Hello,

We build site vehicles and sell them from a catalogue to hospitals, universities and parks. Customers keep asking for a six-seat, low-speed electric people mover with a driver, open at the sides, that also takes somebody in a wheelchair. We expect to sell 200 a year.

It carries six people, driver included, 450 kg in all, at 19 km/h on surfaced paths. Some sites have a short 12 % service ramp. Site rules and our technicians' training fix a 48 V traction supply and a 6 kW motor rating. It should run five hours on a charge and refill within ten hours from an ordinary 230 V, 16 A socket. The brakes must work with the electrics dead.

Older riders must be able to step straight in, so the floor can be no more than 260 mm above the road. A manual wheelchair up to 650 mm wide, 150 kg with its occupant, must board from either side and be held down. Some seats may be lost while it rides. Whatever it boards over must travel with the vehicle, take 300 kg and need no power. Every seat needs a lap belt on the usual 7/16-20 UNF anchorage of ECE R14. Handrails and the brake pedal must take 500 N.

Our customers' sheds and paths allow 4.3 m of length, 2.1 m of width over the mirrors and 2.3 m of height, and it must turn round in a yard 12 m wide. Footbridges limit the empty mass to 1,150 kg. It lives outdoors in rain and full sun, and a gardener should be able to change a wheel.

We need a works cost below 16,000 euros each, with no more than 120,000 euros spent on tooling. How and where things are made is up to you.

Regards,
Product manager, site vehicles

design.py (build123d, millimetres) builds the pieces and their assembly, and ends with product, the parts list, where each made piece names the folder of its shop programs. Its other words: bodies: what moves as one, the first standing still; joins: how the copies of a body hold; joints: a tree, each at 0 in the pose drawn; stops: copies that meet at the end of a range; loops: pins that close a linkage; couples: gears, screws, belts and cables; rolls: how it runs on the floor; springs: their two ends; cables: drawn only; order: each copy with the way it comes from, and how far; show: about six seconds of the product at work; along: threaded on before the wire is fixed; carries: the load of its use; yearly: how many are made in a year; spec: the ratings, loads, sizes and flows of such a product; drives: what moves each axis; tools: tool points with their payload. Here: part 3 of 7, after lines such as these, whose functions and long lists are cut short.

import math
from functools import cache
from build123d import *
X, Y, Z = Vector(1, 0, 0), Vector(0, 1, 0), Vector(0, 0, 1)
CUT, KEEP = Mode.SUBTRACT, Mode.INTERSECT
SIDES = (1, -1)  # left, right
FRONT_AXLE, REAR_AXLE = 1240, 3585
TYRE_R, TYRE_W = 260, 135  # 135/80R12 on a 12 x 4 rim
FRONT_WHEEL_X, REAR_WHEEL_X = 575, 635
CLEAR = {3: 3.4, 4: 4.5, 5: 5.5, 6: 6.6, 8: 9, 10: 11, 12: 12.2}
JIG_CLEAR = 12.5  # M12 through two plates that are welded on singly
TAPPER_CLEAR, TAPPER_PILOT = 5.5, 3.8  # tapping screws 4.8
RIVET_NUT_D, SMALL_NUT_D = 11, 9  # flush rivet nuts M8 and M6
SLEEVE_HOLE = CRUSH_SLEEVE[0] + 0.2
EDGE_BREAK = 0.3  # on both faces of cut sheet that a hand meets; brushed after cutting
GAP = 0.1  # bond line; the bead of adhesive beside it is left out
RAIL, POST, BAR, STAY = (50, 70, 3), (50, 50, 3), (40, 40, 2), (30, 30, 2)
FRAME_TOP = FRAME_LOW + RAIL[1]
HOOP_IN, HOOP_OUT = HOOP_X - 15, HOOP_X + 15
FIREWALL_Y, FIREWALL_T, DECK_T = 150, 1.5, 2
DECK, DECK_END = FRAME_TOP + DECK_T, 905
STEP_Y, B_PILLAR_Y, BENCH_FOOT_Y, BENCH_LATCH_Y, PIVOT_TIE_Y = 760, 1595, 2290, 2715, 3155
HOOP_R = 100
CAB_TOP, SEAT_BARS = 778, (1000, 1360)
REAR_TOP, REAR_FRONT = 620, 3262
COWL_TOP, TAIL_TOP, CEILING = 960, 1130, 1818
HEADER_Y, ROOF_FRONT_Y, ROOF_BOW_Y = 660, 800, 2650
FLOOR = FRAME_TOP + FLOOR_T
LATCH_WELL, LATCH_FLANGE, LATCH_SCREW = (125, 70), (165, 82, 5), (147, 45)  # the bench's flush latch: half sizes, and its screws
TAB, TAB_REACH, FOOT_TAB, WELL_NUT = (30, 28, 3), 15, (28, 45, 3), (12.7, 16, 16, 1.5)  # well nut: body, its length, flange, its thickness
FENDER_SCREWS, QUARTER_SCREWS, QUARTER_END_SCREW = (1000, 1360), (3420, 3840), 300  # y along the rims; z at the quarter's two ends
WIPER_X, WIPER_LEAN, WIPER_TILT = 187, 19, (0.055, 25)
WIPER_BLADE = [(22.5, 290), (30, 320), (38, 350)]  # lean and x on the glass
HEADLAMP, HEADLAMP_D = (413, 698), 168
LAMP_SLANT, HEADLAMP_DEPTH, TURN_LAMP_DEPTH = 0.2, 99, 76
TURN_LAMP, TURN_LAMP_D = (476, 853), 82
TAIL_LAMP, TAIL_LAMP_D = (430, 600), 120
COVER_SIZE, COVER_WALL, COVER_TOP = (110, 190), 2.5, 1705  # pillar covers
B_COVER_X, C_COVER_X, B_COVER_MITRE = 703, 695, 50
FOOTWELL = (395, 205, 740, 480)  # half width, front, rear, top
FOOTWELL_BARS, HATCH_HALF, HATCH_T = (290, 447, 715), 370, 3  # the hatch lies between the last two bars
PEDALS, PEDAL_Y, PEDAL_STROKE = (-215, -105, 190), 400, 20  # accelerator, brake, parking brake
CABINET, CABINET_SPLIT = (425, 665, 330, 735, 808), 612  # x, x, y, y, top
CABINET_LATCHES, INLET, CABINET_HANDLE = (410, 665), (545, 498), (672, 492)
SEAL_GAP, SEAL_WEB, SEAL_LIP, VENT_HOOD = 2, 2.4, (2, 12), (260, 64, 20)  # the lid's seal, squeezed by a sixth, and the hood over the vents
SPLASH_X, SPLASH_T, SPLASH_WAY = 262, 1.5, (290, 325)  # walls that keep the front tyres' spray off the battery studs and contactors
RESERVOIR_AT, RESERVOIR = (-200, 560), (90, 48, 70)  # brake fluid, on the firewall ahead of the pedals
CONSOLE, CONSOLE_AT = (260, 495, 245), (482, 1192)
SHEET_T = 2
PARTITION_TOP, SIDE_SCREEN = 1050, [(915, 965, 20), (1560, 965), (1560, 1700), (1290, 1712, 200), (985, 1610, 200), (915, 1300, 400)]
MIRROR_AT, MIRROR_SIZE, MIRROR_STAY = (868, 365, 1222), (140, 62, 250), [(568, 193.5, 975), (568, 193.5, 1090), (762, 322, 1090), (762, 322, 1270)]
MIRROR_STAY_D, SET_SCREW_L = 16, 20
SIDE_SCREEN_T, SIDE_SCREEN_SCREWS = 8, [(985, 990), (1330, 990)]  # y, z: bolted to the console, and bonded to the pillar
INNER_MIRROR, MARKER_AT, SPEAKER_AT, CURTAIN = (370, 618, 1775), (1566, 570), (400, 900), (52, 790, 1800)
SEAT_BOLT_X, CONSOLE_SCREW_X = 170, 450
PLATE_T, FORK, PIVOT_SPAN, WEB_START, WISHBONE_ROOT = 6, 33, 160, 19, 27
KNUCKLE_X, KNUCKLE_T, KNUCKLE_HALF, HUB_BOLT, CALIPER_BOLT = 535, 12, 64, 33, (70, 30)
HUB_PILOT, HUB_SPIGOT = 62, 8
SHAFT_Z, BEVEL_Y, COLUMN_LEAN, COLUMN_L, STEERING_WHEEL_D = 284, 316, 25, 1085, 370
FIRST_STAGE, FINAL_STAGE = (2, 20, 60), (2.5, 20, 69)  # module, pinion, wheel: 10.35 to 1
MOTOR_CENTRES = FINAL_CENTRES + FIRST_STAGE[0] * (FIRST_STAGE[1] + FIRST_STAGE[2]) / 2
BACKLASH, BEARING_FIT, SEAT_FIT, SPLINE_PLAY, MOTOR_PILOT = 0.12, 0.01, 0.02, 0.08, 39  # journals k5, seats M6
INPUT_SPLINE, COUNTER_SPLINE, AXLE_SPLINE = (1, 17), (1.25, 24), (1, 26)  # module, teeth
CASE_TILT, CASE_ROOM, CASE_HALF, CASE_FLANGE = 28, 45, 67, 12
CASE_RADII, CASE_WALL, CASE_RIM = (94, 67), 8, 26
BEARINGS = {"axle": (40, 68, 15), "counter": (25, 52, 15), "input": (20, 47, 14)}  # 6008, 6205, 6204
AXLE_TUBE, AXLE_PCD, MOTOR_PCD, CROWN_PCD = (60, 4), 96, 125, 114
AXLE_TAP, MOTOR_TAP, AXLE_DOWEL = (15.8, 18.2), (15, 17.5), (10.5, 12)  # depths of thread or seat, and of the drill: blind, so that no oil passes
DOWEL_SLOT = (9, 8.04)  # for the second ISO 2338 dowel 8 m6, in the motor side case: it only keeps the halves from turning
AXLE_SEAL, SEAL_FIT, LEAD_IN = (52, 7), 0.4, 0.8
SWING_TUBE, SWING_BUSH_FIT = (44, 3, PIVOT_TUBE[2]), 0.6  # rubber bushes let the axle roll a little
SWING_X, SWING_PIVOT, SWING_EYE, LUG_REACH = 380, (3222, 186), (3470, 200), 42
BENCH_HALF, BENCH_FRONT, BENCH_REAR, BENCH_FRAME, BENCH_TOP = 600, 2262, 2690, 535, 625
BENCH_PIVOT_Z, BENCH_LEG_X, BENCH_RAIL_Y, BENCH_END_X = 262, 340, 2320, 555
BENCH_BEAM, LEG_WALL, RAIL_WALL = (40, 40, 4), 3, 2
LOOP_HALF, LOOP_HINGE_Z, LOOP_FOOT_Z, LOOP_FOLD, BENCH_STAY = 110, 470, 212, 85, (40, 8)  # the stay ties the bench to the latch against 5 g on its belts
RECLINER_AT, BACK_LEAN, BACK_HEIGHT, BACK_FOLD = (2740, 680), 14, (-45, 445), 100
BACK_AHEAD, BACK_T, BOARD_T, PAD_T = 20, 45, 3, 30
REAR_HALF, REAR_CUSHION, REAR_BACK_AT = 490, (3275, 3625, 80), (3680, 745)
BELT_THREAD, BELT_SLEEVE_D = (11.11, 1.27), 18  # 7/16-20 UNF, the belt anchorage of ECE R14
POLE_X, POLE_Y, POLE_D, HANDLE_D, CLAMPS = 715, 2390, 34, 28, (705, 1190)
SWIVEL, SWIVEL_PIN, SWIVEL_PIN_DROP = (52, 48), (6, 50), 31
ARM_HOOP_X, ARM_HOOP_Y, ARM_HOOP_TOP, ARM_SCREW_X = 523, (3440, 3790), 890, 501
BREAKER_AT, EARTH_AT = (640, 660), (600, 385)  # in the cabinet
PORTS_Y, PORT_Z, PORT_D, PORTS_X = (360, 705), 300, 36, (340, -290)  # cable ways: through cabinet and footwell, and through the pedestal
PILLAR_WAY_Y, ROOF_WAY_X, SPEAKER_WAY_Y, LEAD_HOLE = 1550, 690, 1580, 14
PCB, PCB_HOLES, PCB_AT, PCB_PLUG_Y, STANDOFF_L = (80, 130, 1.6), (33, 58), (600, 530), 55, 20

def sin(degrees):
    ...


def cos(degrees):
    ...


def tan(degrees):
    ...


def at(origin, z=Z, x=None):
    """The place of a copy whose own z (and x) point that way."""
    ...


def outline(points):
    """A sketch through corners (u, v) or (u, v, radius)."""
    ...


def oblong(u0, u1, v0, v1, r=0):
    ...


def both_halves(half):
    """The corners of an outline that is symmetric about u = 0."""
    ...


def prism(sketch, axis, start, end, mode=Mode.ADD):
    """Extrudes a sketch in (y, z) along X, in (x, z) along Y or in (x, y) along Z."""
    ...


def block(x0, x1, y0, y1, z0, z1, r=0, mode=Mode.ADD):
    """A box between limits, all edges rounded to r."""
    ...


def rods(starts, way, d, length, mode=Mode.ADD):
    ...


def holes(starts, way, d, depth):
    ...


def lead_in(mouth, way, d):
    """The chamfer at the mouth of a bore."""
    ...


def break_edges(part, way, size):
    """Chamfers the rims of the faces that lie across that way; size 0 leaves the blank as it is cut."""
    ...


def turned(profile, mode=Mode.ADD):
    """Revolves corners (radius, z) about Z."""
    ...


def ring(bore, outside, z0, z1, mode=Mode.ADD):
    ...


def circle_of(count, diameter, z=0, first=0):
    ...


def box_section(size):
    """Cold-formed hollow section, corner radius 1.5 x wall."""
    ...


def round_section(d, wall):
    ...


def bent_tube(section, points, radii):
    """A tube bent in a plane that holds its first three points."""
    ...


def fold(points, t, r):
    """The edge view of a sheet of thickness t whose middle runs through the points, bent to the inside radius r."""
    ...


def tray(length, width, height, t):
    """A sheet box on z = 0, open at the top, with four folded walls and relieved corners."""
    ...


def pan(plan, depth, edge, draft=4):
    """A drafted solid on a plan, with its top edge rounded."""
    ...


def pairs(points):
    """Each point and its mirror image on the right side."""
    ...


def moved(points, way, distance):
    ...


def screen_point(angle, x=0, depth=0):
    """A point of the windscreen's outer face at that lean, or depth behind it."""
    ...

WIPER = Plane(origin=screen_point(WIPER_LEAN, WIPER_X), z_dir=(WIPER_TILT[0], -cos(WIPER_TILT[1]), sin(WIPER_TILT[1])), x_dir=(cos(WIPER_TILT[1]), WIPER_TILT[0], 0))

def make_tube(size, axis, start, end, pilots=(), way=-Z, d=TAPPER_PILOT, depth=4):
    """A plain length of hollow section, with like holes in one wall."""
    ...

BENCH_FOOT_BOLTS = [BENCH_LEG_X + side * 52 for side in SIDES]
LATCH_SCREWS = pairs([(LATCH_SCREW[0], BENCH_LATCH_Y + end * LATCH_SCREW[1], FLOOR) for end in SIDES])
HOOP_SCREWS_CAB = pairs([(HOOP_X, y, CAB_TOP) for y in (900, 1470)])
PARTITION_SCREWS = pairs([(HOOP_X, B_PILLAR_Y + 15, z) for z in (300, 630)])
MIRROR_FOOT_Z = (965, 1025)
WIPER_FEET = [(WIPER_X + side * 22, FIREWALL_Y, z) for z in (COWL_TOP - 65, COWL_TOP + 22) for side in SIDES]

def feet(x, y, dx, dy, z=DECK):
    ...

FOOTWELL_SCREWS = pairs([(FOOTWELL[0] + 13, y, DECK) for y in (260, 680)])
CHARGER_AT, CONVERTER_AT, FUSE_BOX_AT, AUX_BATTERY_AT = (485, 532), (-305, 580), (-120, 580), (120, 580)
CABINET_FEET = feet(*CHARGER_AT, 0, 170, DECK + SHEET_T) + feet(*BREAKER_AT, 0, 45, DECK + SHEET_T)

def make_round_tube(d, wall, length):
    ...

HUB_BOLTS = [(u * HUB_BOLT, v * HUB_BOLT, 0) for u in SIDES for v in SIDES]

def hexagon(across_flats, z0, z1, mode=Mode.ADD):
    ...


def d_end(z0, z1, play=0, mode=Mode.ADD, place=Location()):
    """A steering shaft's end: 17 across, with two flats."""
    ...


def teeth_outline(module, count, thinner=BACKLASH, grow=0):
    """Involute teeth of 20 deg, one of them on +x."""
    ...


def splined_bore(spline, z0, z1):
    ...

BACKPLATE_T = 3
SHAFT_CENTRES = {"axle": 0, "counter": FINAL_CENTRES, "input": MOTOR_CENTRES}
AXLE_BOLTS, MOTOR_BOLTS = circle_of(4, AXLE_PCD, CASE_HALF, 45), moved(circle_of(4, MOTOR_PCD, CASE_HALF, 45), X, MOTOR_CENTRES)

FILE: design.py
AXLE_DOWELS = circle_of(2, AXLE_PCD, CASE_HALF)  # they carry the twist between the trailing arms
FLANGE_T, PILOT_DEPTH, AXLE_PILOT, FLANGE_D, FLANGE_BORE, END_PLATE_HALF = 11.5, 2.5, 60, AXLE_PCD + 26, 40, 48


def case_plan(grow):
    """Two circles and their common tangents."""
    a, b = (r + grow for r in CASE_RADII)
    angle = math.degrees(math.acos((a - b) / MOTOR_CENTRES))
    p, q = Vector(a * cos(angle), a * sin(angle)), Vector(MOTOR_CENTRES + b * cos(angle), b * sin(angle))
    low = lambda v: Vector(v.X, -v.Y)
    return Face(Wire([Edge.make_three_point_arc(p, (-a, 0), low(p)), Edge.make_line(low(p), low(q)), Edge.make_three_point_arc(low(q), (MOTOR_CENTRES + b, 0), q), Edge.make_line(q, p)]))


def rim_points(angles_at_axle, angles_at_motor):
    a, b = (r + 17 for r in CASE_RADII)
    return [(a * cos(k), a * sin(k), 0) for k in angles_at_axle] + [(MOTOR_CENTRES + b * cos(k), b * sin(k), 0) for k in angles_at_motor]


CASE_BOLTS = rim_points((90, 150, 210, 270), (75, 25, -25, -75)) + [(110, side * 96.5, 0) for side in SIDES]
CASE_DOWELS = rim_points((180,), (0,))


def make_case_half(motor_side):
    with BuildPart() as part:
        extrude(case_plan(CASE_RIM), amount=CASE_FLANGE, dir=Z)
        extrude(case_plan(CASE_WALL), amount=CASE_HALF, dir=Z)
        extrude(case_plan(0), amount=CASE_ROOM, dir=Z, mode=CUT)
        for shaft, (_, outside, width) in BEARINGS.items():
            holes([(SHAFT_CENTRES[shaft], 0, CASE_ROOM)], Z, outside - SEAT_FIT, width + 0.1)
            holes([(SHAFT_CENTRES[shaft], 0, CASE_ROOM)], Z, outside - 8, width + 2)
            lead_in((SHAFT_CENTRES[shaft], 0, CASE_ROOM), Z, outside - SEAT_FIT)
        holes([(0, 0, CASE_ROOM)], Z, AXLE_PILOT, CASE_HALF)
        holes(AXLE_DOWELS, -Z, 8, AXLE_DOWEL[0])
        holes(AXLE_DOWELS, -Z, 7.8, AXLE_DOWEL[1])
        holes(AXLE_BOLTS, -Z, 10, AXLE_TAP[0])
        holes(AXLE_BOLTS, -Z, 8.5, AXLE_TAP[1])
        holes(CASE_DOWELS[:1] if motor_side else CASE_DOWELS, Z, 8, CASE_FLANGE)
        holes(CASE_BOLTS, Z, CLEAR[8] if motor_side else 8, CASE_FLANGE)
        if motor_side:
            with BuildSketch():
                with Locations(CASE_DOWELS[1]):
                    SlotOverall(*DOWEL_SLOT)
            extrude(amount=CASE_FLANGE, mode=CUT)
            holes([(MOTOR_CENTRES, 0, CASE_ROOM)], Z, MOTOR_PILOT, CASE_HALF)
            holes(MOTOR_BOLTS, -Z, 8, MOTOR_TAP[0])
            holes(MOTOR_BOLTS, -Z, 6.8, MOTOR_TAP[1])
        else:
            holes([(*p, CASE_ROOM) for p in (BREATHER, DRAIN)], Z, 12, CASE_HALF)
    return part.part


BREATHER, DRAIN = (95, -52), (-39, 74)  # 0.5 litre of oil goes in at the breather's hole


def make_breather():
    with BuildPart() as part:
        shank(12, 12)
        hexagon(17, 0, 6)
        ring(0, 14, 6, 16)
        holes([(0, 0, -12)], Z, 4, 24)
        holes([(-7, 0, 10)], X, 2, 14)
    return part.part


def make_bearing_ring(shaft, outer):
    bore, outside, width = BEARINGS[shaft]
    race, play = bore + 0.32 * (outside - bore), 0 if outer else 0.05
    with BuildPart() as part:
        ring(*((race + 0.1, outside) if outer else (bore, race)), 0, width)
        ring(race - 3 - 2 * play, race + 1, 0.3 * width - play, 0.7 * width + play, Mode.ADD if outer else CUT)  # the balls, and their groove
    return part.part


FIRST_FACE, FINAL_FACE = (-38, -16), (5, 35)
INPUT_END = 112


def input_shaft_profile(stock=0):
    """Corners (radius, z) of the blank; stock is left on the journals for grinding."""
    journal, tip, spline = (BEARINGS["input"][0] + BEARING_FIT) / 2 + stock, FIRST_STAGE[0] * (FIRST_STAGE[1] / 2 + 1), INPUT_SPLINE[0] * (INPUT_SPLINE[1] / 2 + 1)
    return [(journal - 0.5, -59), (journal, -58.5), (journal, -CASE_ROOM), (13.5, -CASE_ROOM), (13.5, FIRST_FACE[0] - 2), (tip, FIRST_FACE[0] - 2), (tip, FIRST_FACE[1] + 2), (13.5, FIRST_FACE[1] + 2),
            (13.5, CASE_ROOM), (journal, CASE_ROOM), (journal, 72), (7, 72), (7, INPUT_END - 26), (spline, INPUT_END - 26), (spline, INPUT_END)]


def solid_of(profile):
    turned([(0, profile[0][1]), *profile, (0, profile[-1][1])])


def cut_teeth(module, count, z0, z1):
    gaps = Face(Wire.make_circle(module * (count / 2 + 2)), [teeth_outline(module, count).outer_wire()])
    prism(gaps, "Z", z0, z1, CUT)


def make_input_shaft():
    with BuildPart() as part:
        solid_of(input_shaft_profile())
        cut_teeth(*FIRST_STAGE[:2], FIRST_FACE[0] - 2, FIRST_FACE[1] + 2)
        cut_teeth(*INPUT_SPLINE, INPUT_END - 26, INPUT_END)
    return part.part


COUNTER_SHOULDER, COUNTER_RUN = -3, (FIRST_FACE[0], -20)  # the hob runs out between spline and shoulder


def countershaft_profile(stock=0):
    journal, tip, spline = (BEARINGS["counter"][0] + BEARING_FIT) / 2 + stock, FINAL_STAGE[0] * (FINAL_STAGE[1] / 2 + 1), COUNTER_SPLINE[0] * (COUNTER_SPLINE[1] / 2 + 1)
    return [(journal - 0.5, -60), (journal, -59.5), (journal, FIRST_FACE[0]), (spline, COUNTER_RUN[0]), (spline, COUNTER_RUN[1]), (13, COUNTER_RUN[1]), (13, COUNTER_SHOULDER), (20, COUNTER_SHOULDER), (20, FINAL_FACE[0] - 2),
            (tip, FINAL_FACE[0] - 2), (tip, FINAL_FACE[1] + 2), (16, FINAL_FACE[1] + 2), (16, CASE_ROOM), (journal, CASE_ROOM), (journal, 59.5), (journal - 0.5, 60)]


def make_countershaft():
    with BuildPart() as part:
        solid_of(countershaft_profile())
        cut_teeth(*FINAL_STAGE[:2], FINAL_FACE[0] - 2, FINAL_FACE[1] + 2)
        cut_teeth(*COUNTER_SPLINE, *COUNTER_RUN)
    return part.part


def first_wheel_profile():
    tip = FIRST_STAGE[0] * (FIRST_STAGE[2] / 2 + 1)
    return [(tip, FIRST_FACE[0]), (tip, FIRST_FACE[1]), (23, FIRST_FACE[1]), (23, COUNTER_SHOULDER)]


def make_first_wheel():
    with BuildPart() as part:
        solid_of(first_wheel_profile())
        cut_teeth(FIRST_STAGE[0], FIRST_STAGE[2], *FIRST_FACE)
        splined_bore(COUNTER_SPLINE, FIRST_FACE[0], COUNTER_SHOULDER)
    return part.part


CROWN_BORE, CROWN_BOLTS = 90, circle_of(6, CROWN_PCD, FINAL_FACE[1])


def make_final_wheel():
    with BuildPart() as part:
        prism(teeth_outline(FINAL_STAGE[0], FINAL_STAGE[2]), "Z", *FINAL_FACE)
        holes([(0, 0, FINAL_FACE[1])], -Z, CROWN_BORE, 40)
        holes(CROWN_BOLTS, -Z, CLEAR[10], 40)
    return part.part


def make_differential():
    journal = (BEARINGS["axle"][0] + BEARING_FIT) / 2
    half = [(15.1, 60), (journal, 60), (journal, CASE_ROOM), (24, CASE_ROOM), (24, 42), (CROWN_BORE / 2 - 0.02, 42, 5)]
    with BuildPart() as part:
        turned([*half, (CROWN_BORE / 2 - 0.02, FINAL_FACE[0]), (67, FINAL_FACE[0]), (67, -8), (CROWN_BORE / 2 - 0.02, -8), *((p[0], -p[1], *p[2:]) for p in half[::-1]), (15.1, -37), (30.1, -37), (30.1, 37), (15.1, 37)])
        holes(moved(CROWN_BOLTS, -Z, FINAL_FACE[1] - FINAL_FACE[0]), -Z, 10, 13)
        rods([(-31, 0, 0)], X, 13.8, 62)  # cross pin of the planet wheels
    return part.part


def make_side_gear():
    with BuildPart() as part:
        turned([(0, 7), (20, 7), (30, 16), (30, 36.9), (0, 36.9)])
        splined_bore(AXLE_SPLINE, 7, 37)
    return part.part


REAR_HUB_X = KNUCKLE_X + KNUCKLE_T + REAR_WHEEL_X - FRONT_WHEEL_X
AXLE_END = REAR_HUB_X - BACKPLATE_T - FLANGE_T
HALF_SHAFT_D, SPLINE_RUNS = 30, [(9, 37), (REAR_HUB_X + 16, REAR_HUB_X + 56)]


def half_shaft_profile():
    """The thread at the outer end is M20 x 1.5. The inner spline is smaller than the seal, and a cone leads its lip up to the bar."""
    tip, neck, bar = AXLE_SPLINE[0] * (AXLE_SPLINE[1] / 2 + 1), 11.7, HALF_SHAFT_D / 2
    (a, b), (c, d) = SPLINE_RUNS
    return [(tip - LEAD_IN, a), (tip, a + LEAD_IN), (tip, b), (neck, b), (neck, b + 12), (tip, b + 12), (bar, b + 16),
            (bar, REAR_HUB_X + 2), (neck, REAR_HUB_X + 2), (neck, c), (tip, c), (tip, d), (8.8, d), (8.8, d + 4), (10, d + 4), (10, d + 22.5), (8.5, d + 24)]


def make_half_shaft():
    with BuildPart() as part:
        solid_of(half_shaft_profile())
        for run in SPLINE_RUNS:
            cut_teeth(*AXLE_SPLINE, *run)
    return part.part


def make_ring(bore, outside, width):
    with BuildPart() as part:
        ring(bore, outside, 0, width)
    return part.part


MOTOR_D, MOTOR_L, MOTOR_GRIP = 180, 235, 188


def make_motor_stator():
    """Finned housing with terminal box and encoder cap; z from its flange. Four through bolts hold it, so it comes off a shut gear case."""
    r = MOTOR_D / 2
    fins = [p for k in range(8) for p in ((r - 7, 36 + 21 * k), (r, 38 + 21 * k), (r, 44 + 21 * k), (r - 7, 46 + 21 * k))]
    with BuildPart() as part:
        turned([(17, -4), (19.45, -4), (19.45, 0), (r - 14, 0), (r, 12), (r, 26), (r - 7, 28), *fins, (r - 7, MOTOR_L - 25), (r - 20, MOTOR_L - 14), (32, MOTOR_L - 14), (32, MOTOR_L), (0, MOTOR_L),
                (0, 205), (17, 205), (17, 190), (50.4, 190), (50.4, 50), (17, 50)])
        block(-75, -5, 60, 98, 110, 200, 5)
        holes(circle_of(4, MOTOR_PCD, 0, 45), Z, CLEAR[8], MOTOR_GRIP)
        holes(circle_of(4, MOTOR_PCD, MOTOR_GRIP, 45), Z, 14.5, MOTOR_L)
    return part.part


def make_motor_rotor():
    with BuildPart() as part:
        turned([(0, 12), (16.9, 12), (16.9, 50.2), (50, 50.2), (50, 189.8), (16.9, 189.8), (16.9, 204), (0, 204)])
        splined_bore(INPUT_SPLINE, 12, INPUT_END - CASE_HALF + 2)
    return part.part


GEAR_SPACER = (32, 3.4, CASE_ROOM + FIRST_FACE[0])


def make_gear_spacer():
    return make_round_tube(*GEAR_SPACER)


def make_axle_tube():
    return make_round_tube(*AXLE_TUBE, AXLE_END - CASE_HALF - FLANGE_T)


def make_axle_flange():
    """Its face, spigot, seal seat and holes are cut after welding, in line with the end plate's."""
    spigot, (seal, width) = AXLE_PILOT / 2 - 0.025, AXLE_SEAL
    with BuildPart() as part:
        ring(FLANGE_BORE, FLANGE_D, 0, FLANGE_T)
        turned([(FLANGE_BORE / 2, 0), (spigot, 0), (spigot, LEAD_IN - PILOT_DEPTH), (spigot - LEAD_IN, -PILOT_DEPTH), (FLANGE_BORE / 2, -PILOT_DEPTH)])
        holes([(0, 0, -PILOT_DEPTH)], Z, seal, width)
        lead_in((0, 0, -PILOT_DEPTH), Z, seal)
        holes(moved(AXLE_BOLTS, -Z, CASE_HALF), Z, CLEAR[10], FLANGE_T)
        holes(moved(AXLE_DOWELS, -Z, CASE_HALF), Z, 8, FLANGE_T)
    return part.part


HUB_RECESS = HUB_SPIGOT - BACKPLATE_T + 0.5


def end_plate_blank(thickness):
    with BuildPart() as part:
        prism(oblong(-END_PLATE_HALF, END_PLATE_HALF, -END_PLATE_HALF, END_PLATE_HALF, 14), "Z", 0, thickness)
        holes([(0, 0, 0)], Z, FLANGE_BORE, thickness)
    return part.part


def make_axle_end_plate():
    """Its face, the hub's pilot and the holes are cut after welding."""
    with BuildPart() as part:
        add(end_plate_blank(FLANGE_T))
        holes([(0, 0, FLANGE_T)], -Z, HUB_PILOT, HUB_RECESS)
        lead_in((0, 0, FLANGE_T), -Z, HUB_PILOT)
        holes(HUB_BOLTS, Z, CLEAR[10], FLANGE_T)
    return part.part


def make_trailing_plate(edge_break=EDGE_BREAK):
    """In the vehicle's y and z."""
    (y, z), (ey, ez) = SWING_PIVOT, SWING_EYE
    with BuildPart() as part:
        prism(outline([(y - 28, z - 32, 27), (y + 70, z - 20, 100), (REAR_AXLE - 40, z - 28, 200), (REAR_AXLE + 48, TYRE_R - 40, 50), (REAR_AXLE + 48, TYRE_R + 48, 46),
                       (REAR_AXLE - 36, TYRE_R + 48, 30), (ey + 58, ez + 26, 30), (y + 70, z + 20, 100), (y - 28, z + 32, 27)]), "X", -PLATE_T / 2, PLATE_T / 2)
        break_edges(part, X, edge_break)
        holes([(-3, y, z)], X, SWING_TUBE[0] + 0.2, PLATE_T)
        holes([(-3, ey, ez)], X, JIG_CLEAR, PLATE_T)
        holes([(-3, REAR_AXLE, TYRE_R)], X, AXLE_TUBE[0] + 0.2, PLATE_T)
    return part.part


def make_lug():
    """Stands on z = 0."""
    with BuildPart() as part:
        prism(outline([(-20, 0), (20, 0), (20, LUG_REACH + 20, 19), (-20, LUG_REACH + 20, 19)]), "X", -PLATE_T / 2, PLATE_T / 2)
        holes([(-3, 0, LUG_REACH)], X, JIG_CLEAR, PLATE_T)
    return part.part


# ---------------------------------------------------------------- Cab: covers, controls, lamps, mirrors and wiper
FOOTWELL_TOP = FOOTWELL[3]
PEDAL_SEATS = [(x, PEDAL_Y, FOOTWELL_TOP) for x in PEDALS]
PEDAL_SCREWS = [p for x, y, z in PEDAL_SEATS for p in feet(x, y, 40, 0, z)]
HATCH_SCREWS = pairs([(HATCH_HALF - 30, y, FOOTWELL_TOP) for y in FOOTWELL_BARS[1:]])
PEDAL_PIVOT, PEDAL_RISE = 30, 45
PEDAL_REST = at((0, 0, PEDAL_PIVOT), (0, sin(PEDAL_RISE), cos(PEDAL_RISE)), -X)


def make_footwell():
    half, front, rear, top = FOOTWELL
    low, high = DECK + SHEET_T / 2, top - SHEET_T / 2
    with BuildPart() as part:
        prism(fold(both_halves([(half + 26, low), (half, low), (half, high)]), SHEET_T, SHEET_T), "Y", front, rear)
        holes(FOOTWELL_SCREWS, Z, TAPPER_CLEAR, SHEET_T)
        holes(PEDAL_SCREWS, -Z, SMALL_NUT_D, SHEET_T)
        prism(oblong(-HATCH_HALF, HATCH_HALF, FOOTWELL_BARS[1] + 15, FOOTWELL_BARS[2] - 15, 6), "Z", top - SHEET_T, top, CUT)
        holes(HATCH_SCREWS, -Z, TAPPER_CLEAR, SHEET_T)
        holes(moved(PEDAL_SEATS, -Y, 70), -Z, 42, SHEET_T)
        holes([(half - SHEET_T, y, PORT_Z) for y in PORTS_Y], X, PORT_D, 2 * SHEET_T)
        holes([(0, BEVEL_Y + (top - SHAFT_Z) * tan(COLUMN_LEAN), top)], -Z, 56, SHEET_T)
    return part.part


def make_footwell_bar():
    half = FOOTWELL[0] - 2 * SHEET_T
    return make_tube(STAY, "X", -half, half, [(p[0], 0, 15) for p in HATCH_SCREWS[:2]], depth=3)


def make_hatch():  # over the disconnect, the fuses and the auxiliary battery
    with BuildPart() as part:
        prism(oblong(-HATCH_HALF - 15, HATCH_HALF + 15, FOOTWELL_BARS[1] - 10, FOOTWELL_BARS[2] + 15, 10), "Z", FOOTWELL_TOP, FOOTWELL_TOP + HATCH_T)
        holes(HATCH_SCREWS, Z, TAPPER_CLEAR, HATCH_T)
    return part.part


def make_grommet(hole, wall):  # its second lip is left out
    with BuildPart() as part:
        ring(hole - 4, hole + 6, 0, 2)
        ring(hole - 4, hole + 0.2, -wall, 0)
    return part.part


def arc_slot(centre, radius, first, last, d):
    """The room that a stop pin of diameter d needs between two angles."""
    with BuildSketch() as slot:
        SlotArc(Edge.make_three_point_arc(*(Vector(centre) + Vector(cos(a), sin(a)) * radius for a in (first, (first + last) / 2, last))), d + 0.04)
    return slot.face()


def make_pedal_base():
    """Its sensor, master cylinder or cable drum hangs under the floor."""
    with BuildPart() as part:
        prism(oblong(-50, 50, -100, 26, 10), "Z", 0, 6)
        for x in (-26, 20):
            prism(outline([(-48, 0), (22, 0), (22, 66, 25), (-48, 66, 20)]), "X", x, x + 6)
        prism(arc_slot((0, PEDAL_PIVOT), 30, 180 - PEDAL_RISE, 180 - PEDAL_RISE + PEDAL_STROKE, 8), "X", -26, 26, CUT)
        rods([(-20, 0, PEDAL_PIVOT)], X, 10, 40)
        rods([(0, -70, 0)], -Z, 38, 110)
        holes(pairs([(40, 0, 0)]), Z, CLEAR[6], 6)
    return part.part


def make_pedal():
    """y runs along the lever from its pivot."""
    with BuildPart() as part:
        rods([(-19.8, 0, 0)], X, 26, 39.6)
        block(-12, 12, 0, 150, -7, 7)
        block(-30, 30, 70, 175, 4, 16, 4)
        rods([(-26, 30, 0)], X, 8, 52)
        holes([(-20, 0, 0)], X, 10.1, 40)
    return part.part


CABINET_IN, CABINET_OUT, CABINET_FRONT, CABINET_REAR, CABINET_TOP = CABINET
LATCH_SEATS = [Plane(origin=(x, y, CABINET_SPLIT), x_dir=Y * side, z_dir=X * side) for x, side in ((CABINET_OUT, 1), (CABINET_IN, -1)) for y in CABINET_LATCHES]
CABINET_VENTS, WALL_TOP, LID_FOOT = (526, 544, 562), CABINET_SPLIT - SEAL_GAP / 2, CABINET_SPLIT + SEAL_GAP / 2
INLET_SCREWS = feet(CABINET_OUT, INLET[0], 0, 68, INLET[1])
HANDLE_SCREWS = [(CABINET_OUT, CABINET_HANDLE[0], CABINET_HANDLE[1] + end * 55) for end in SIDES]
PCB_POSTS = [(PCB_AT[0] + u * PCB_HOLES[0], PCB_AT[1] + v * PCB_HOLES[1], DECK) for u in SIDES for v in SIDES]


def latch_pilots(rise):
    for seat in LATCH_SEATS:
        holes([seat.origin + Z * rise], -seat.z_dir, TAPPER_PILOT, SHEET_T)


def make_cabinet_base():
    x, z = CABINET_IN + SHEET_T / 2, DECK + SHEET_T / 2
    with BuildPart() as part:
        prism(fold([(x, WALL_TOP), (x, z), (CABINET_OUT - SHEET_T, z)], SHEET_T, SHEET_T), "Y", CABINET_FRONT + SHEET_T, CABINET_REAR - SHEET_T)
        prism(oblong(0, CABINET_OUT - SHEET_T, CABINET_FRONT + SHEET_T, CABINET_REAR - SHEET_T, 2.5), "Z", DECK, WALL_TOP, KEEP)
        holes(CABINET_FEET, -Z, TAPPER_CLEAR, SHEET_T)
        holes(PCB_POSTS, Z, 4.2, SHEET_T)
        holes([(*EARTH_AT, DECK)], Z, CLEAR[6], SHEET_T)
        for z in CABINET_VENTS:  # the charger's heat; cool air comes in from the footwell, beside the cables
            prism(oblong(CHARGER_AT[1] - 120, CHARGER_AT[1] + 120, z - 4, z + 4, 4), "X", CABINET_IN, CABINET_IN + SHEET_T, CUT)
        holes([(CABINET_IN, y, PORT_Z) for y in PORTS_Y], X, PORT_D, SHEET_T)
        latch_pilots(-20)
    return part.part


def make_cabinet_wall():
    x, y0, y1 = CABINET_OUT - SHEET_T / 2, CABINET_FRONT + SHEET_T / 2, CABINET_REAR - SHEET_T / 2
    with BuildPart() as part:
        prism(fold([(CABINET_IN, y0), (x, y0), (x, y1), (CABINET_IN, y1)], SHEET_T, SHEET_T), "Z", DECK, WALL_TOP)
        holes([(CABINET_OUT, *INLET)], -X, 62, SHEET_T)
        holes(INLET_SCREWS, -X, TAPPER_PILOT, SHEET_T)
        holes(HANDLE_SCREWS, -X, CLEAR[5], SHEET_T)
        latch_pilots(-20)
    return part.part


def make_cabinet_lid():
    y0, y1, z = CABINET_FRONT + SHEET_T / 2, CABINET_REAR - SHEET_T / 2, CABINET_TOP - SHEET_T / 2
    with BuildPart() as part:
        prism(fold([(y0, LID_FOOT), (y0, z), (y1, z), (y1, LID_FOOT)], SHEET_T, SHEET_T), "X", CABINET_IN + SHEET_T, CABINET_OUT - SHEET_T)
    return part.part


def make_lid_side(edge_break=EDGE_BREAK):
    with BuildPart() as part:
        prism(outline([(CABINET_FRONT, LID_FOOT), (CABINET_REAR, LID_FOOT), (CABINET_REAR, CABINET_TOP, 2 * SHEET_T), (CABINET_FRONT, CABINET_TOP, 2 * SHEET_T)]), "X", 0, SHEET_T)
        break_edges(part, X, edge_break)
        holes([(0, y, CABINET_SPLIT + 20) for y in CABINET_LATCHES], X, TAPPER_PILOT, SHEET_T)
    return part.part


def make_lid_seal():
    """Its web lies between wall and lid, and its lips stand behind the seam."""
    inset = lambda w, r: oblong(CABINET_IN + w, CABINET_OUT - w, CABINET_FRONT + w, CABINET_REAR - w, r)
    lip, reach = SEAL_LIP
    with BuildPart() as part:
        prism(inset(0, 1), "Z", CABINET_SPLIT - SEAL_WEB / 2, CABINET_SPLIT + SEAL_WEB / 2)
        prism(inset(SHEET_T, SHEET_T), "Z", CABINET_SPLIT - reach, CABINET_SPLIT + reach)
        prism(inset(SHEET_T + lip, 1), "Z", CABINET_SPLIT - reach, CABINET_SPLIT + reach, CUT)
    return part.part


def make_vent_hood():
    """Open below; z points at the cabinet."""
    (length, height, depth), t = VENT_HOOD, SHEET_T
    x, relief = (length - t) / 2, 2 * t
    with BuildPart() as part:
        prism(fold([(-x, depth), (-x, t / 2), (x, t / 2), (x, depth)], t, t), "Y", 0, height - relief - t / 2)
        prism(fold([(0, t / 2), (height - t / 2, t / 2), (height - t / 2, depth)], t, t), "X", relief - x, x - relief)
    return part.part


def make_splash_wall():
    """The left one: along the deck's edge, then back beside the battery tray to the bulkhead."""
    x, y, top = SPLASH_X + SPLASH_T / 2, DECK_END + SPLASH_T / 2, 690
    with BuildPart() as part:
        prism(fold([(700, y), (x, y), (x, FRONT_AXLE - PIVOT_HALF)], SPLASH_T, SPLASH_T), "Z", FRAME_TOP, top)
        prism(outline([(700, 500), (700, top), (600, top), (600, 620)]), "Y", DECK_END, DECK_END + SPLASH_T, CUT)
        holes([(SPLASH_WAY[0], DECK_END, SPLASH_WAY[1])], Y, LEAD_HOLE, SPLASH_T)
    return part.part

def make_reservoir():
    """Two chambers under one filler cap; it stands on the firewall, y rearward."""
    w, depth, h = RESERVOIR
    with BuildPart() as part:
        block(-w / 2, w / 2, 0, depth, 0, h, 8)
        prism(oblong(-w / 2 - 20, w / 2 + 20, h / 2 - 10, h / 2 + 10, 8), "Y", 0, 3)
        rods([(0, depth / 2, h)], Z, 40, 18)
        rods(pairs([(20, depth / 2, 0)]), -Z, 8, 14)
        holes(pairs([(w / 2 + 10, 0, h / 2)]), Y, TAPPER_CLEAR, 3)
    return part.part


def make_toggle_latch():  # lever and keeper are drawn hooked together, as one
    with BuildPart() as part:
        prism(oblong(-13, 13, -28, 28, 5), "Z", 0, 1.5)
        prism(outline([(-13, 1), (13, 1), (12, 13, 5), (-12, 9, 4)]), "X", -11, 11)
        block(-1, 1, -4, 4, 6, 14, mode=CUT)  # keyway
        holes([(0, end * 20, 0) for end in SIDES], Z, TAPPER_CLEAR, 2)
    return part.part


def make_inlet():
    with BuildPart() as part:
        prism(oblong(-82, 82, -45, 45, 5), "Z", 0, 3)
        block(-50, 50, -34, 34, 0, 12, 3)
        rods([(0, 0, 0)], -Z, 60, 35)
        holes([(16, 0, 12)], -Z, 44, 6)
        holes(pairs([(68, 0, 0)]), Z, TAPPER_CLEAR, 3)
    return part.part


def make_bow_handle():
    with BuildPart() as part:
        bent_tube(Face(Wire.make_circle(5)), [(55, 0, 0), (55, 0, 30), (-55, 0, 30), (-55, 0, 0)], [16, 16])
        holes(pairs([(55, 0, 0)]), Z, 5, 11)
    return part.part


SEAT_BOLTS = pairs([(SEAT_BOLT_X, y, CAB_TOP) for y in SEAT_BARS])
CONSOLE_SCREWS = pairs([(CONSOLE_SCREW_X, y, CAB_TOP) for y in SEAT_BARS])
PEDESTAL_TOP = CAB_TOP + SHEET_T


def hoop_cover(front, foot, top, rear):
    """A sheet rolled over a pair of hoops."""
    y, z = front - SHEET_T / 2, top + SHEET_T / 2
    prism(fold([(y, foot), (y, z), (rear, z)], SHEET_T, HOOP_R + STAY[0] / 2), "X", -HOOP_OUT, HOOP_OUT)


def make_pedestal_cover(edge_break=EDGE_BREAK):
    with BuildPart() as part:
        hoop_cover(STEP_Y - 15, DECK, CAB_TOP, B_PILLAR_Y + 15)
        break_edges(part, X, edge_break)
        prism(oblong(-HATCH_HALF - 15, HATCH_HALF + 15, DECK - 20, FOOTWELL_TOP - 35, 15), "Y", STEP_Y - 20, STEP_Y, CUT)  # steering shaft, leads, and a hand's way to the contactors
        holes(pairs([(SPEAKER_AT[0], SPEAKER_WAY_Y, CAB_TOP)]), Z, LEAD_HOLE, SHEET_T)
        holes(HOOP_SCREWS_CAB + CONSOLE_SCREWS, Z, TAPPER_CLEAR, SHEET_T)
        holes(SEAT_BOLTS, Z, CLEAR[8], SHEET_T)
    return part.part


def make_console(side):
    x, y, top = CONSOLE[0] / 2 - SHEET_T, (CONSOLE[1] - SHEET_T) / 2, CONSOLE[2] - SHEET_T
    with BuildPart() as part:
        prism(fold([(-y, top), (-y, SHEET_T / 2), (y, SHEET_T / 2), (y, top)], SHEET_T, SHEET_T), "X", -x, x)
        holes([(side * (CONSOLE_SCREW_X - CONSOLE_AT[0]), y - CONSOLE_AT[1], 0) for y in SEAT_BARS], Z, TAPPER_CLEAR, SHEET_T)
        holes([(side * (HOOP_OUT + TAB_REACH + 1 - CONSOLE_AT[0]), y - CONSOLE_AT[1], 0) for y in FENDER_SCREWS], Z, 16, SHEET_T)  # to the fender's screws
    return part.part


def make_console_side(screws=()):
    y, top = CONSOLE[1] / 2, CONSOLE[2] - SHEET_T
    with BuildPart() as part:
        prism(outline([(-y, 0, 2 * SHEET_T), (y, 0, 2 * SHEET_T), (y, top), (-y, top)]), "X", -SHEET_T / 2, SHEET_T / 2)
        for v, z in screws:
            holes([(-SHEET_T / 2, v - CONSOLE_AT[1], z - PEDESTAL_TOP)], X, CLEAR[6], SHEET_T)
    return part.part


def make_console_lid():
    with BuildPart() as part:
        tray(CONSOLE[0] + 4 * SHEET_T, CONSOLE[1] + 4 * SHEET_T, 16, SHEET_T)
    return part.part


B_COVER_IN = B_COVER_X - COVER_SIZE[0] / 2


def make_partition():
    y = B_PILLAR_Y + 15
    with BuildPart() as part:
        prism(outline(both_halves([(B_COVER_IN - 2, FRAME_TOP), (B_COVER_IN - 2, PARTITION_TOP, 40)])), "Y", y, y + SHEET_T)
        holes(PARTITION_SCREWS, Y, TAPPER_CLEAR, SHEET_T)
        holes(pairs([(SPEAKER_AT[0], y, SPEAKER_AT[1])]), Y, LEAD_HOLE, SHEET_T)
    return part.part


SIDE_SCREEN_X, CONSOLE_OUT = B_COVER_IN - GAP - SIDE_SCREEN_T, CONSOLE_AT[0] + CONSOLE[0] / 2


def make_side_screen():
    with BuildPart() as part:
        prism(outline(SIDE_SCREEN), "X", -SIDE_SCREEN_T / 2, SIDE_SCREEN_T / 2)
        holes([(-SIDE_SCREEN_T / 2, *p) for p in SIDE_SCREEN_SCREWS], X, 8, SIDE_SCREEN_T)  # room to grow in the sun
    return part.part


def make_driver_seat():
    """Stands on the pedestal."""
    front, rear = SEAT_BARS
    with BuildPart() as part:
        for x in (SEAT_BOLT_X, -SEAT_BOLT_X):
            block(x - 18, x + 18, front - 30, rear + 30, 0, 34)
        block(-240, 240, front - 120, rear - 40, 26, 115, 35)
        back = Solid.make_box(460, 90, 440, Plane((-230, 0, 0)))
        add(Pos(0, rear - 135, 75) * Rot(-12, 0, 0) * back.fillet(40, back.edges()))
        for x in (240, -270):  # belt reel and buckle
            block(x - 4, x + 34, rear - 140, rear - 70, 50, 135, 10)
        holes([(x, y, 0) for x, y, _ in SEAT_BOLTS], Z, 8, 18)
    return part.part


def lamp_face(depth):
    """A lamp stands on the firewall, z forward, x outboard; its face follows the nose."""
    return Plane(origin=(0, 0, depth), x_dir=(1, 0, -LAMP_SLANT), z_dir=(LAMP_SLANT, 0, 1))


def lamp_body(d, depth, spread):
    rods([(0, 0, 0)], Z, d, depth + 40)
    split(bisect_by=lamp_face(depth), keep=Keep.BOTTOM)
    holes([(0, end * spread, 0) for end in SIDES], Z, 5, 12)


def make_headlamp():
    face = lamp_face(HEADLAMP_DEPTH)
    with BuildPart() as part:
        lamp_body(HEADLAMP_D, HEADLAMP_DEPTH, 55)
        add(Solid.make_cone(59, 79, 10, face.offset(-10)), mode=CUT)
    return part.part


def make_headlamp_bezel():
    with BuildPart() as part:
        turned([(44, 0), (57, 0), (57, 12, 3), (44, 14)])
        for side in SIDES:
            prism(outline([(side * 56, 1), (side * 60, 1), (side * 78, 10), (side * 56, 10)]), "Y", -7, 7)
    return part.part


def make_lens(d, height):
    with BuildPart() as part:
        turned([(0, 0), (d / 2, 0), (d / 2, height, height - 1), (0, height)])
    return part.part


def make_turn_lamp():
    with BuildPart() as part:
        lamp_body(TURN_LAMP_D, TURN_LAMP_DEPTH, 25)
    return part.part


def make_tail_lamp():
    with BuildPart() as part:
        turned([(0, -22), (TAIL_LAMP_D / 2 - 11, -22), (TAIL_LAMP_D / 2 - 11, 0), (TAIL_LAMP_D / 2, 0), (TAIL_LAMP_D / 2, 12, 10), (0, 12)])
    return part.part


def make_side_marker():
    with BuildPart() as part:
        add(pan(oblong(-30, 30, -20, 20, 19), 10, 6))
    return part.part


def make_horn():
    with BuildPart() as part:
        turned([(0, 0), (12, 0), (12, 10), (36, 12), (42, 22), (42, 28), (30, 30), (30, 36), (0, 36)])
        holes([(0, 0, 0)], Z, 5, 12)
    return part.part


def make_puck(d, height):
    """An antenna or a loudspeaker on adhesive tape."""
    with BuildPart() as part:
        turned([(0, 0), (d / 2, 0), (d / 2 - 4, height, height / 2), (0, height)])
    return part.part


def make_mirror_foot():
    with BuildPart() as part:
        prism(oblong(-13, 32, MIRROR_FOOT_Z[0] - 14, MIRROR_FOOT_Z[1] + 14, 5), "Y", -2, 2)
        holes([(0, -2, z) for z in MIRROR_FOOT_Z], Y, CLEAR[6], 4)
    return part.part


STAY_FOOT, STAY_REACH = Vector(MIRROR_STAY[0]), Vector(MIRROR_STAY[2]) - Vector(MIRROR_STAY[1])


def mirror_stay_path():
    return [(STAY_REACH.length * (k > 1), 0, p[2]) for k, p in enumerate(MIRROR_STAY)], [26, 26]


def make_mirror_stay():
    with BuildPart() as part:
        bent_tube(Face(Wire.make_circle(MIRROR_STAY_D / 2)), *mirror_stay_path())
    return part.part


def make_mirror():
    """With its folding knuckle, which clamps on the stay."""
    (w, d, h), (x, y, _) = MIRROR_SIZE, Vector(MIRROR_STAY[3]) - Vector(MIRROR_AT)
    with BuildPart() as part:
        block(-w / 2, w / 2, -d / 2, d / 2, -h / 2, h / 2, 26)
        block(x - 24, -w / 2 + 30, y - 22, y + 30, -50, 50, 16)
        prism(oblong(18 - w / 2, w / 2 - 18, 20 - h / 2, h / 2 - 20, 15), "Y", d / 2 - 8, d / 2, CUT)
        holes([(x, y, -50)], Z, MIRROR_STAY_D, 100)
        holes([(x, y, 0)], Y, 8, 30)
    return part.part


def make_mirror_glass():
    w, d, h = MIRROR_SIZE
    with BuildPart() as part:
        prism(oblong(19 - w / 2, w / 2 - 19, 21 - h / 2, h / 2 - 21, 14), "Y", d / 2 - 8, d / 2 - 6)
    return part.part


def make_inner_mirror():
    reach = HEADER_Y - STAY[0] / 2 - GAP - INNER_MIRROR[1]
    with BuildPart() as part:
        block(-70, 70, -10, 10, -60, 34, 8)
        block(-25, 25, 0, reach, 17, 39)
    return part.part


def make_curtain():
    """A rolled rain curtain in two strap holders; they stand on y = 0."""
    d, low, high = CURTAIN
    with BuildPart() as part:
        rods([(0, -d, low)], Z, d, high - low)
        for z in (low + 180, high - 230):
            rods([(0, -d, z)], Z, d + 5, 25)
            block(-14, 14, -d, 0, z, z + 25)
    return part.part


def make_pad(width, length, thickness):
    with BuildPart() as part:
        prism(oblong(-width / 2, width / 2, -length / 2, length / 2, 3), "Z", 0, thickness)
    return part.part


def over(skin, x, y, rise=0):
    """The place on a skin above a point of the plan."""
    point, normal = skin.find_intersection_points(Axis((x, y, 0), Z))[0]
    return Plane(origin=point + normal * rise, x_dir=Y.cross(normal), z_dir=normal).location


WIPER_SEAT = Plane(origin=WIPER.origin - WIPER.z_dir * 42, x_dir=X, z_dir=(0, -cos(WIPER_TILT[1]), sin(WIPER_TILT[1])))
WIPER_BOLTS = [WIPER_SEAT.from_local_coords(p) for p in circle_of(4, 92)[1:]]
WIPER_EAR_T = 4


def make_wiper_bracket():
    middle, y = WIPER_SEAT.offset(1.5), FIREWALL_Y - 1.5
    knee, tip = (middle.origin + middle.y_dir * v for v in ((y - middle.origin.Y) / middle.y_dir.Y, 56))
    with BuildPart() as part:
        prism(fold([(y, COWL_TOP - 85), (y, knee.Z), (tip.Y, tip.Z)], 3, 3), "X", WIPER_SEAT.origin.X - 56, WIPER_SEAT.origin.X + 56)
        holes(WIPER_FEET, -Y, TAPPER_CLEAR, 3)
        holes([WIPER_SEAT.origin], WIPER_SEAT.z_dir, 24, 3)
        holes(WIPER_BOLTS, WIPER_SEAT.z_dir, 5, 3)
    return part.part


def make_wiper_motor():
    """Screwed on by three ears from the driver's side, so that it comes out with the screen in place."""
    behind = -WIPER_SEAT.z_dir
    with BuildPart() as part:
        rods([WIPER_SEAT.origin], behind, 76, 40)
        rods([WIPER_SEAT.origin + behind * 30 + WIPER_SEAT.y_dir * 8 + X * 18], X, 52, 80)
        rods(WIPER_BOLTS, behind, 20, WIPER_EAR_T)
        rods([WIPER_SEAT.origin - WIPER.z_dir * 5], WIPER.z_dir, 22, 57)
        holes([WIPER_SEAT.origin - WIPER.z_dir * 20], WIPER.z_dir, 17.1, 80)
        holes([WIPER_SEAT.origin - WIPER.z_dir * 20], WIPER.z_dir, 30, 10)
        holes(WIPER_BOLTS, behind, CLEAR[5], WIPER_EAR_T)
    return part.part


def make_wiper_spindle():
    with BuildPart() as part:
        turned([(0, -61.9), (14.9, -61.9), (14.9, -52.1), (8.5, -52.1), (8.5, 16), (0, 16)])
        d_end(16, 29.5)
        rods([(0, 0, 29.5)], Z, 8, 10)
    return part.part


def make_wiper_arm():
    (a, xa), (b, xb), _ = WIPER_BLADE
    hub, elbow, tip = WIPER.origin + WIPER.z_dir * 23, screen_point(a + 1.5, xa + 22, -34), screen_point(b, xb, -25)
    with BuildPart() as part:
        rods([WIPER.origin + WIPER.z_dir * 16], WIPER.z_dir, 36, 14)
        bent_tube(oblong(-5, 5, -9, 9, 3), [hub + (elbow - hub).normalized() * 12, elbow, tip + (tip - elbow).normalized() * 12], [40])
        rods([tip], screen_point(b, xb) - tip, 12, 11.5)
        d_end(16, 30, 0.02, CUT, WIPER.location)
    return part.part


def make_wiper_blade():
    line = Edge.make_three_point_arc(*(screen_point(angle, x, -7.1) for angle, x in WIPER_BLADE))
    with BuildPart() as part:
        sweep(Plane(origin=line @ 0, z_dir=line % 0) * Face(Wire.make_circle(7)), line)
    return part.part


def make_switch(head, height):
    """For a 22 mm panel hole."""
    with BuildPart() as part:
        turned([(0, -45), (11, -45), (11, 0), (15, 0), (15, 6), (9, 8), (9, height - 10), (head / 2, height - 10), (head / 2, height, 5), (0, height)])
    return part.part


def make_display():
    with BuildPart() as part:
        block(-85, 85, -70, 0, -28, 28, 8)
        prism(oblong(-72, 72, -60, -10, 3), "Z", 26, 28, CUT)
        holes(pairs([(60, 0, 0)]), -Y, 5, 12)
    return part.part


# ---------------------------------------------------------------- Seats, belts and hand rails
BENCH_BACK, REAR_BACK = (Plane(origin=(0, *p), x_dir=X, z_dir=(0, -cos(BACK_LEAN), sin(BACK_LEAN))) for p in (RECLINER_AT, REAR_BACK_AT))
BOARD_REAR = BACK_AHEAD - BACK_T - GAP - BOARD_T
BACK_FRAME_W = BOARD_REAR - GAP - STAY[0] / 2
BENCH_RAIL_Z, BEAM_Z, BEAM_UNDER = BENCH_FRAME - STAY[1] / 2, BENCH_FRAME - BENCH_BEAM[1] / 2, BENCH_FRAME - BENCH_BEAM[1]
LEG_D, EYE_SIZE, FOOT_T = 22, (40, 25), 4
BENCH_SPAN = (BENCH_RAIL_Y + BENCH_BEAM[0] / 2, BENCH_LATCH_Y - BENCH_BEAM[0] / 2)
REAR_DECK = REAR_TOP + SHEET_T
RECLINER_BOLTS, BACK_BOLTS = (2610, 2655), (45, 95)


def make_cushion(half, length, height):
    with BuildPart() as part:
        add(pan(oblong(-half, half, 0, length, 55), height, 30))
    return part.part


def make_bench_cushion():
    return make_cushion(BENCH_HALF, BENCH_REAR - BENCH_FRONT, BENCH_TOP - BENCH_FRAME - BOARD_T)


def make_rear_cushion():
    front, rear, height = REAR_CUSHION
    return make_cushion(REAR_HALF, rear - front, height)


def make_back_foam(half):
    with BuildPart() as part:
        add(pan(oblong(-half, half, *BACK_HEIGHT, 70), BACK_T, 24))
    return part.part


def make_back_pad(width, height):
    x, y = width / 2, height / 2
    with BuildPart() as part:
        add(pan(outline([(-x, -y, 50), (x, -y, 50), (x, y, 115), (-x, y, 115)]), PAD_T, 22))
    return part.part


def make_board(half, front, rear, edge_break=EDGE_BREAK):
    with BuildPart() as part:
        prism(oblong(4 - half, half - 4, front + 4, rear - 4, 60), "Z", 0, BOARD_T)
        break_edges(part, Z, edge_break)
    return part.part


def make_bench_pan(edge_break=EDGE_BREAK):
    return make_board(BENCH_HALF, BENCH_FRONT + 4, BENCH_LATCH_Y + 15, edge_break)


def make_bench_rail(belts=()):
    side = BENCH_BEAM[0]
    return make_tube(BENCH_BEAM, "X", -15 - BENCH_END_X, BENCH_END_X + 15, [(x, side / 2, 0) for x in belts], -Y, BELT_SLEEVE_D + 0.25, side)


def make_bench_centre_rail():
    return make_tube(BENCH_BEAM, "Y", *BENCH_SPAN)


def make_bench_end():
    return make_tube(STAY, "Y", *BENCH_SPAN, [(-15, y, 0) for y in RECLINER_BOLTS], X, SLEEVE_HOLE, 30)


def bench_leg_path():
    return [(0, BENCH_FOOT_Y, BENCH_PIVOT_Z + EYE_SIZE[1] / 2), (0, BENCH_FOOT_Y, 335), (0, BENCH_RAIL_Y, 410), (0, BENCH_RAIL_Y, BEAM_UNDER)], [50, 50]


def bench_loop_path():
    top = LOOP_HINGE_Z - EYE_SIZE[1] / 2
    return [(LOOP_HALF, 0, top), (LOOP_HALF, 0, LOOP_FOOT_Z), (-LOOP_HALF, 0, LOOP_FOOT_Z), (-LOOP_HALF, 0, top)], [60, 60]


def back_frame_path():
    low, top = BACK_HEIGHT[0], BACK_HEIGHT[1] - 40
    return [(BENCH_END_X, low, 0), (BENCH_END_X, top, 0), (-BENCH_END_X, top, 0), (-BENCH_END_X, low, 0)], [HOOP_R, HOOP_R]


def loop_handle_path():
    (low, high), root = CLAMPS, SWIVEL[0] / 2 + 1
    return [(0, root, high), (0, 190, high), (0, 190, low + 150), (0, 115, low), (0, root, low)], [56, 56, 56]


def arm_hoop_path():
    (front, rear), foot = ARM_HOOP_Y, REAR_DECK + PLATE_T
    return [(0, front, foot), (0, front, foot + 110), (0, front + 150, ARM_HOOP_TOP), (0, rear, ARM_HOOP_TOP), (0, rear, foot)], [70, 70, 70]


def make_bent_rail(d, wall, course):
    with BuildPart() as part:
        bent_tube(round_section(d, wall), *course)
    return part.part


def make_back_frame():
    with BuildPart() as part:
        bent_tube(box_section(STAY), *back_frame_path())
        holes([(-BENCH_END_X - 15, v, 0) for v in BACK_BOLTS], X, SLEEVE_HOLE, 2 * BENCH_END_X + 30)
    return part.part


def make_leg_eye():
    length, side = EYE_SIZE
    with BuildPart() as part:
        Box(length, side, side)
        holes([(-length / 2, 0, 0)], X, CLEAR[12], length)
    return part.part


FOOT_X = EYE_SIZE[0] / 2 + 0.2


def make_bench_foot():
    x, rise = FOOT_X + FOOT_T / 2, BENCH_PIVOT_Z - FLOOR
    with BuildPart() as part:
        prism(fold([(x, rise + 18), (x, FOOT_T / 2), (72, FOOT_T / 2)], FOOT_T, FOOT_T), "Y", -20, 20)
        holes([(FOOT_X, 0, rise)], X, CLEAR[12], FOOT_T)
        holes([(BENCH_FOOT_BOLTS[0] - BENCH_LEG_X, 0, 0)], Z, CLEAR[8], FOOT_T)
    return part.part


LATCH_TRAVEL = 26
STAY_WAY = Vector(0, BENCH_LATCH_Y - BENCH_RAIL_Y, LOOP_FOOT_Z - LOOP_HINGE_Z)


def make_bench_lug():
    """Hangs under a rail of the bench."""
    reach = BEAM_UNDER - LOOP_HINGE_Z
    with BuildPart() as part:
        prism(outline([(-16, reach), (16, reach), (16, -16, 15), (-16, -16, 15)]), "X", -PLATE_T / 2, PLATE_T / 2)
        holes([(-PLATE_T / 2, 0, 0)], X, JIG_CLEAR, PLATE_T)
    return part.part


def make_bench_stay():
    """The loop's foot runs in its slot: at the far end when the bench is down, at the near end when it folds flat."""
    (width, t), play = BENCH_STAY, 0.2
    near, far, r = math.hypot(STAY_WAY.Y + STAY_WAY.Z * sin(LOOP_FOLD), STAY_WAY.Z * cos(LOOP_FOLD)) - LEG_D / 2, STAY_WAY.length + LEG_D / 2, LEG_D / 2 + play
    with BuildPart() as part:
        prism(oblong(-width / 2, far + (width - LEG_D) / 2 + 2, -width / 2, width / 2, width / 2), "X", -t / 2, t / 2)
        prism(oblong(near, far, -r, r, r), "X", -t / 2, t / 2, CUT)
        holes([(-t / 2, 0, 0)], X, CLEAR[12], t)
    return part.part


def make_floor_latch():
    """Flush with the mat: a cradle for the bench's rear loop, and a guide for the sprung bolt that closes it."""
    (x, y), (across_it, along_it, t), seat = LATCH_WELL, LATCH_FLANGE, LOOP_FOOT_Z - FLOOR - LEG_D / 2
    with BuildPart() as part:
        prism(oblong(-across_it, across_it, -along_it, along_it, 15), "Z", 0, t)
        prism(oblong(1 - x, x - 1, 1 - y, y - 1, 8), "Z", seat - 16, 0)
        prism(oblong(-116, 116, -11.2, 17, 4), "Z", seat, t, CUT)
        prism(outline([(-78, t + 1), (-10, seat - 13), (24, seat - 13), (24, t + 1)]), "X", -6, 6, CUT)
        block(-40.1, 40.1, 0, 38 + LATCH_TRAVEL, seat + LEG_D + 0.1, -0.1, mode=CUT)
        block(-20.1, 20.1, 28, 38 + LATCH_TRAVEL, -1, t, mode=CUT)
        with Locations([(p[0], p[1] - BENCH_LATCH_Y, t) for p in LATCH_SCREWS]):
            CounterSinkHole(CLEAR[8] / 2, 8.96, t, 90)
    return part.part


def make_floor_latch_bolt():
    """Two bevelled prongs, and a sunk finger pull."""
    low = LOOP_FOOT_Z - FLOOR + LEG_D / 2 + 0.2
    with BuildPart() as part:
        prism(outline([(-8, low), (38, low), (38, -0.2), (-2, -0.2), (-8, low + 1.5)]), "X", -40, 40)
        block(-8, 8, -10, 28, low, 0, mode=CUT)
        block(-20, 20, 28, 38, -1, LATCH_FLANGE[2] - 0.5)
    return part.part
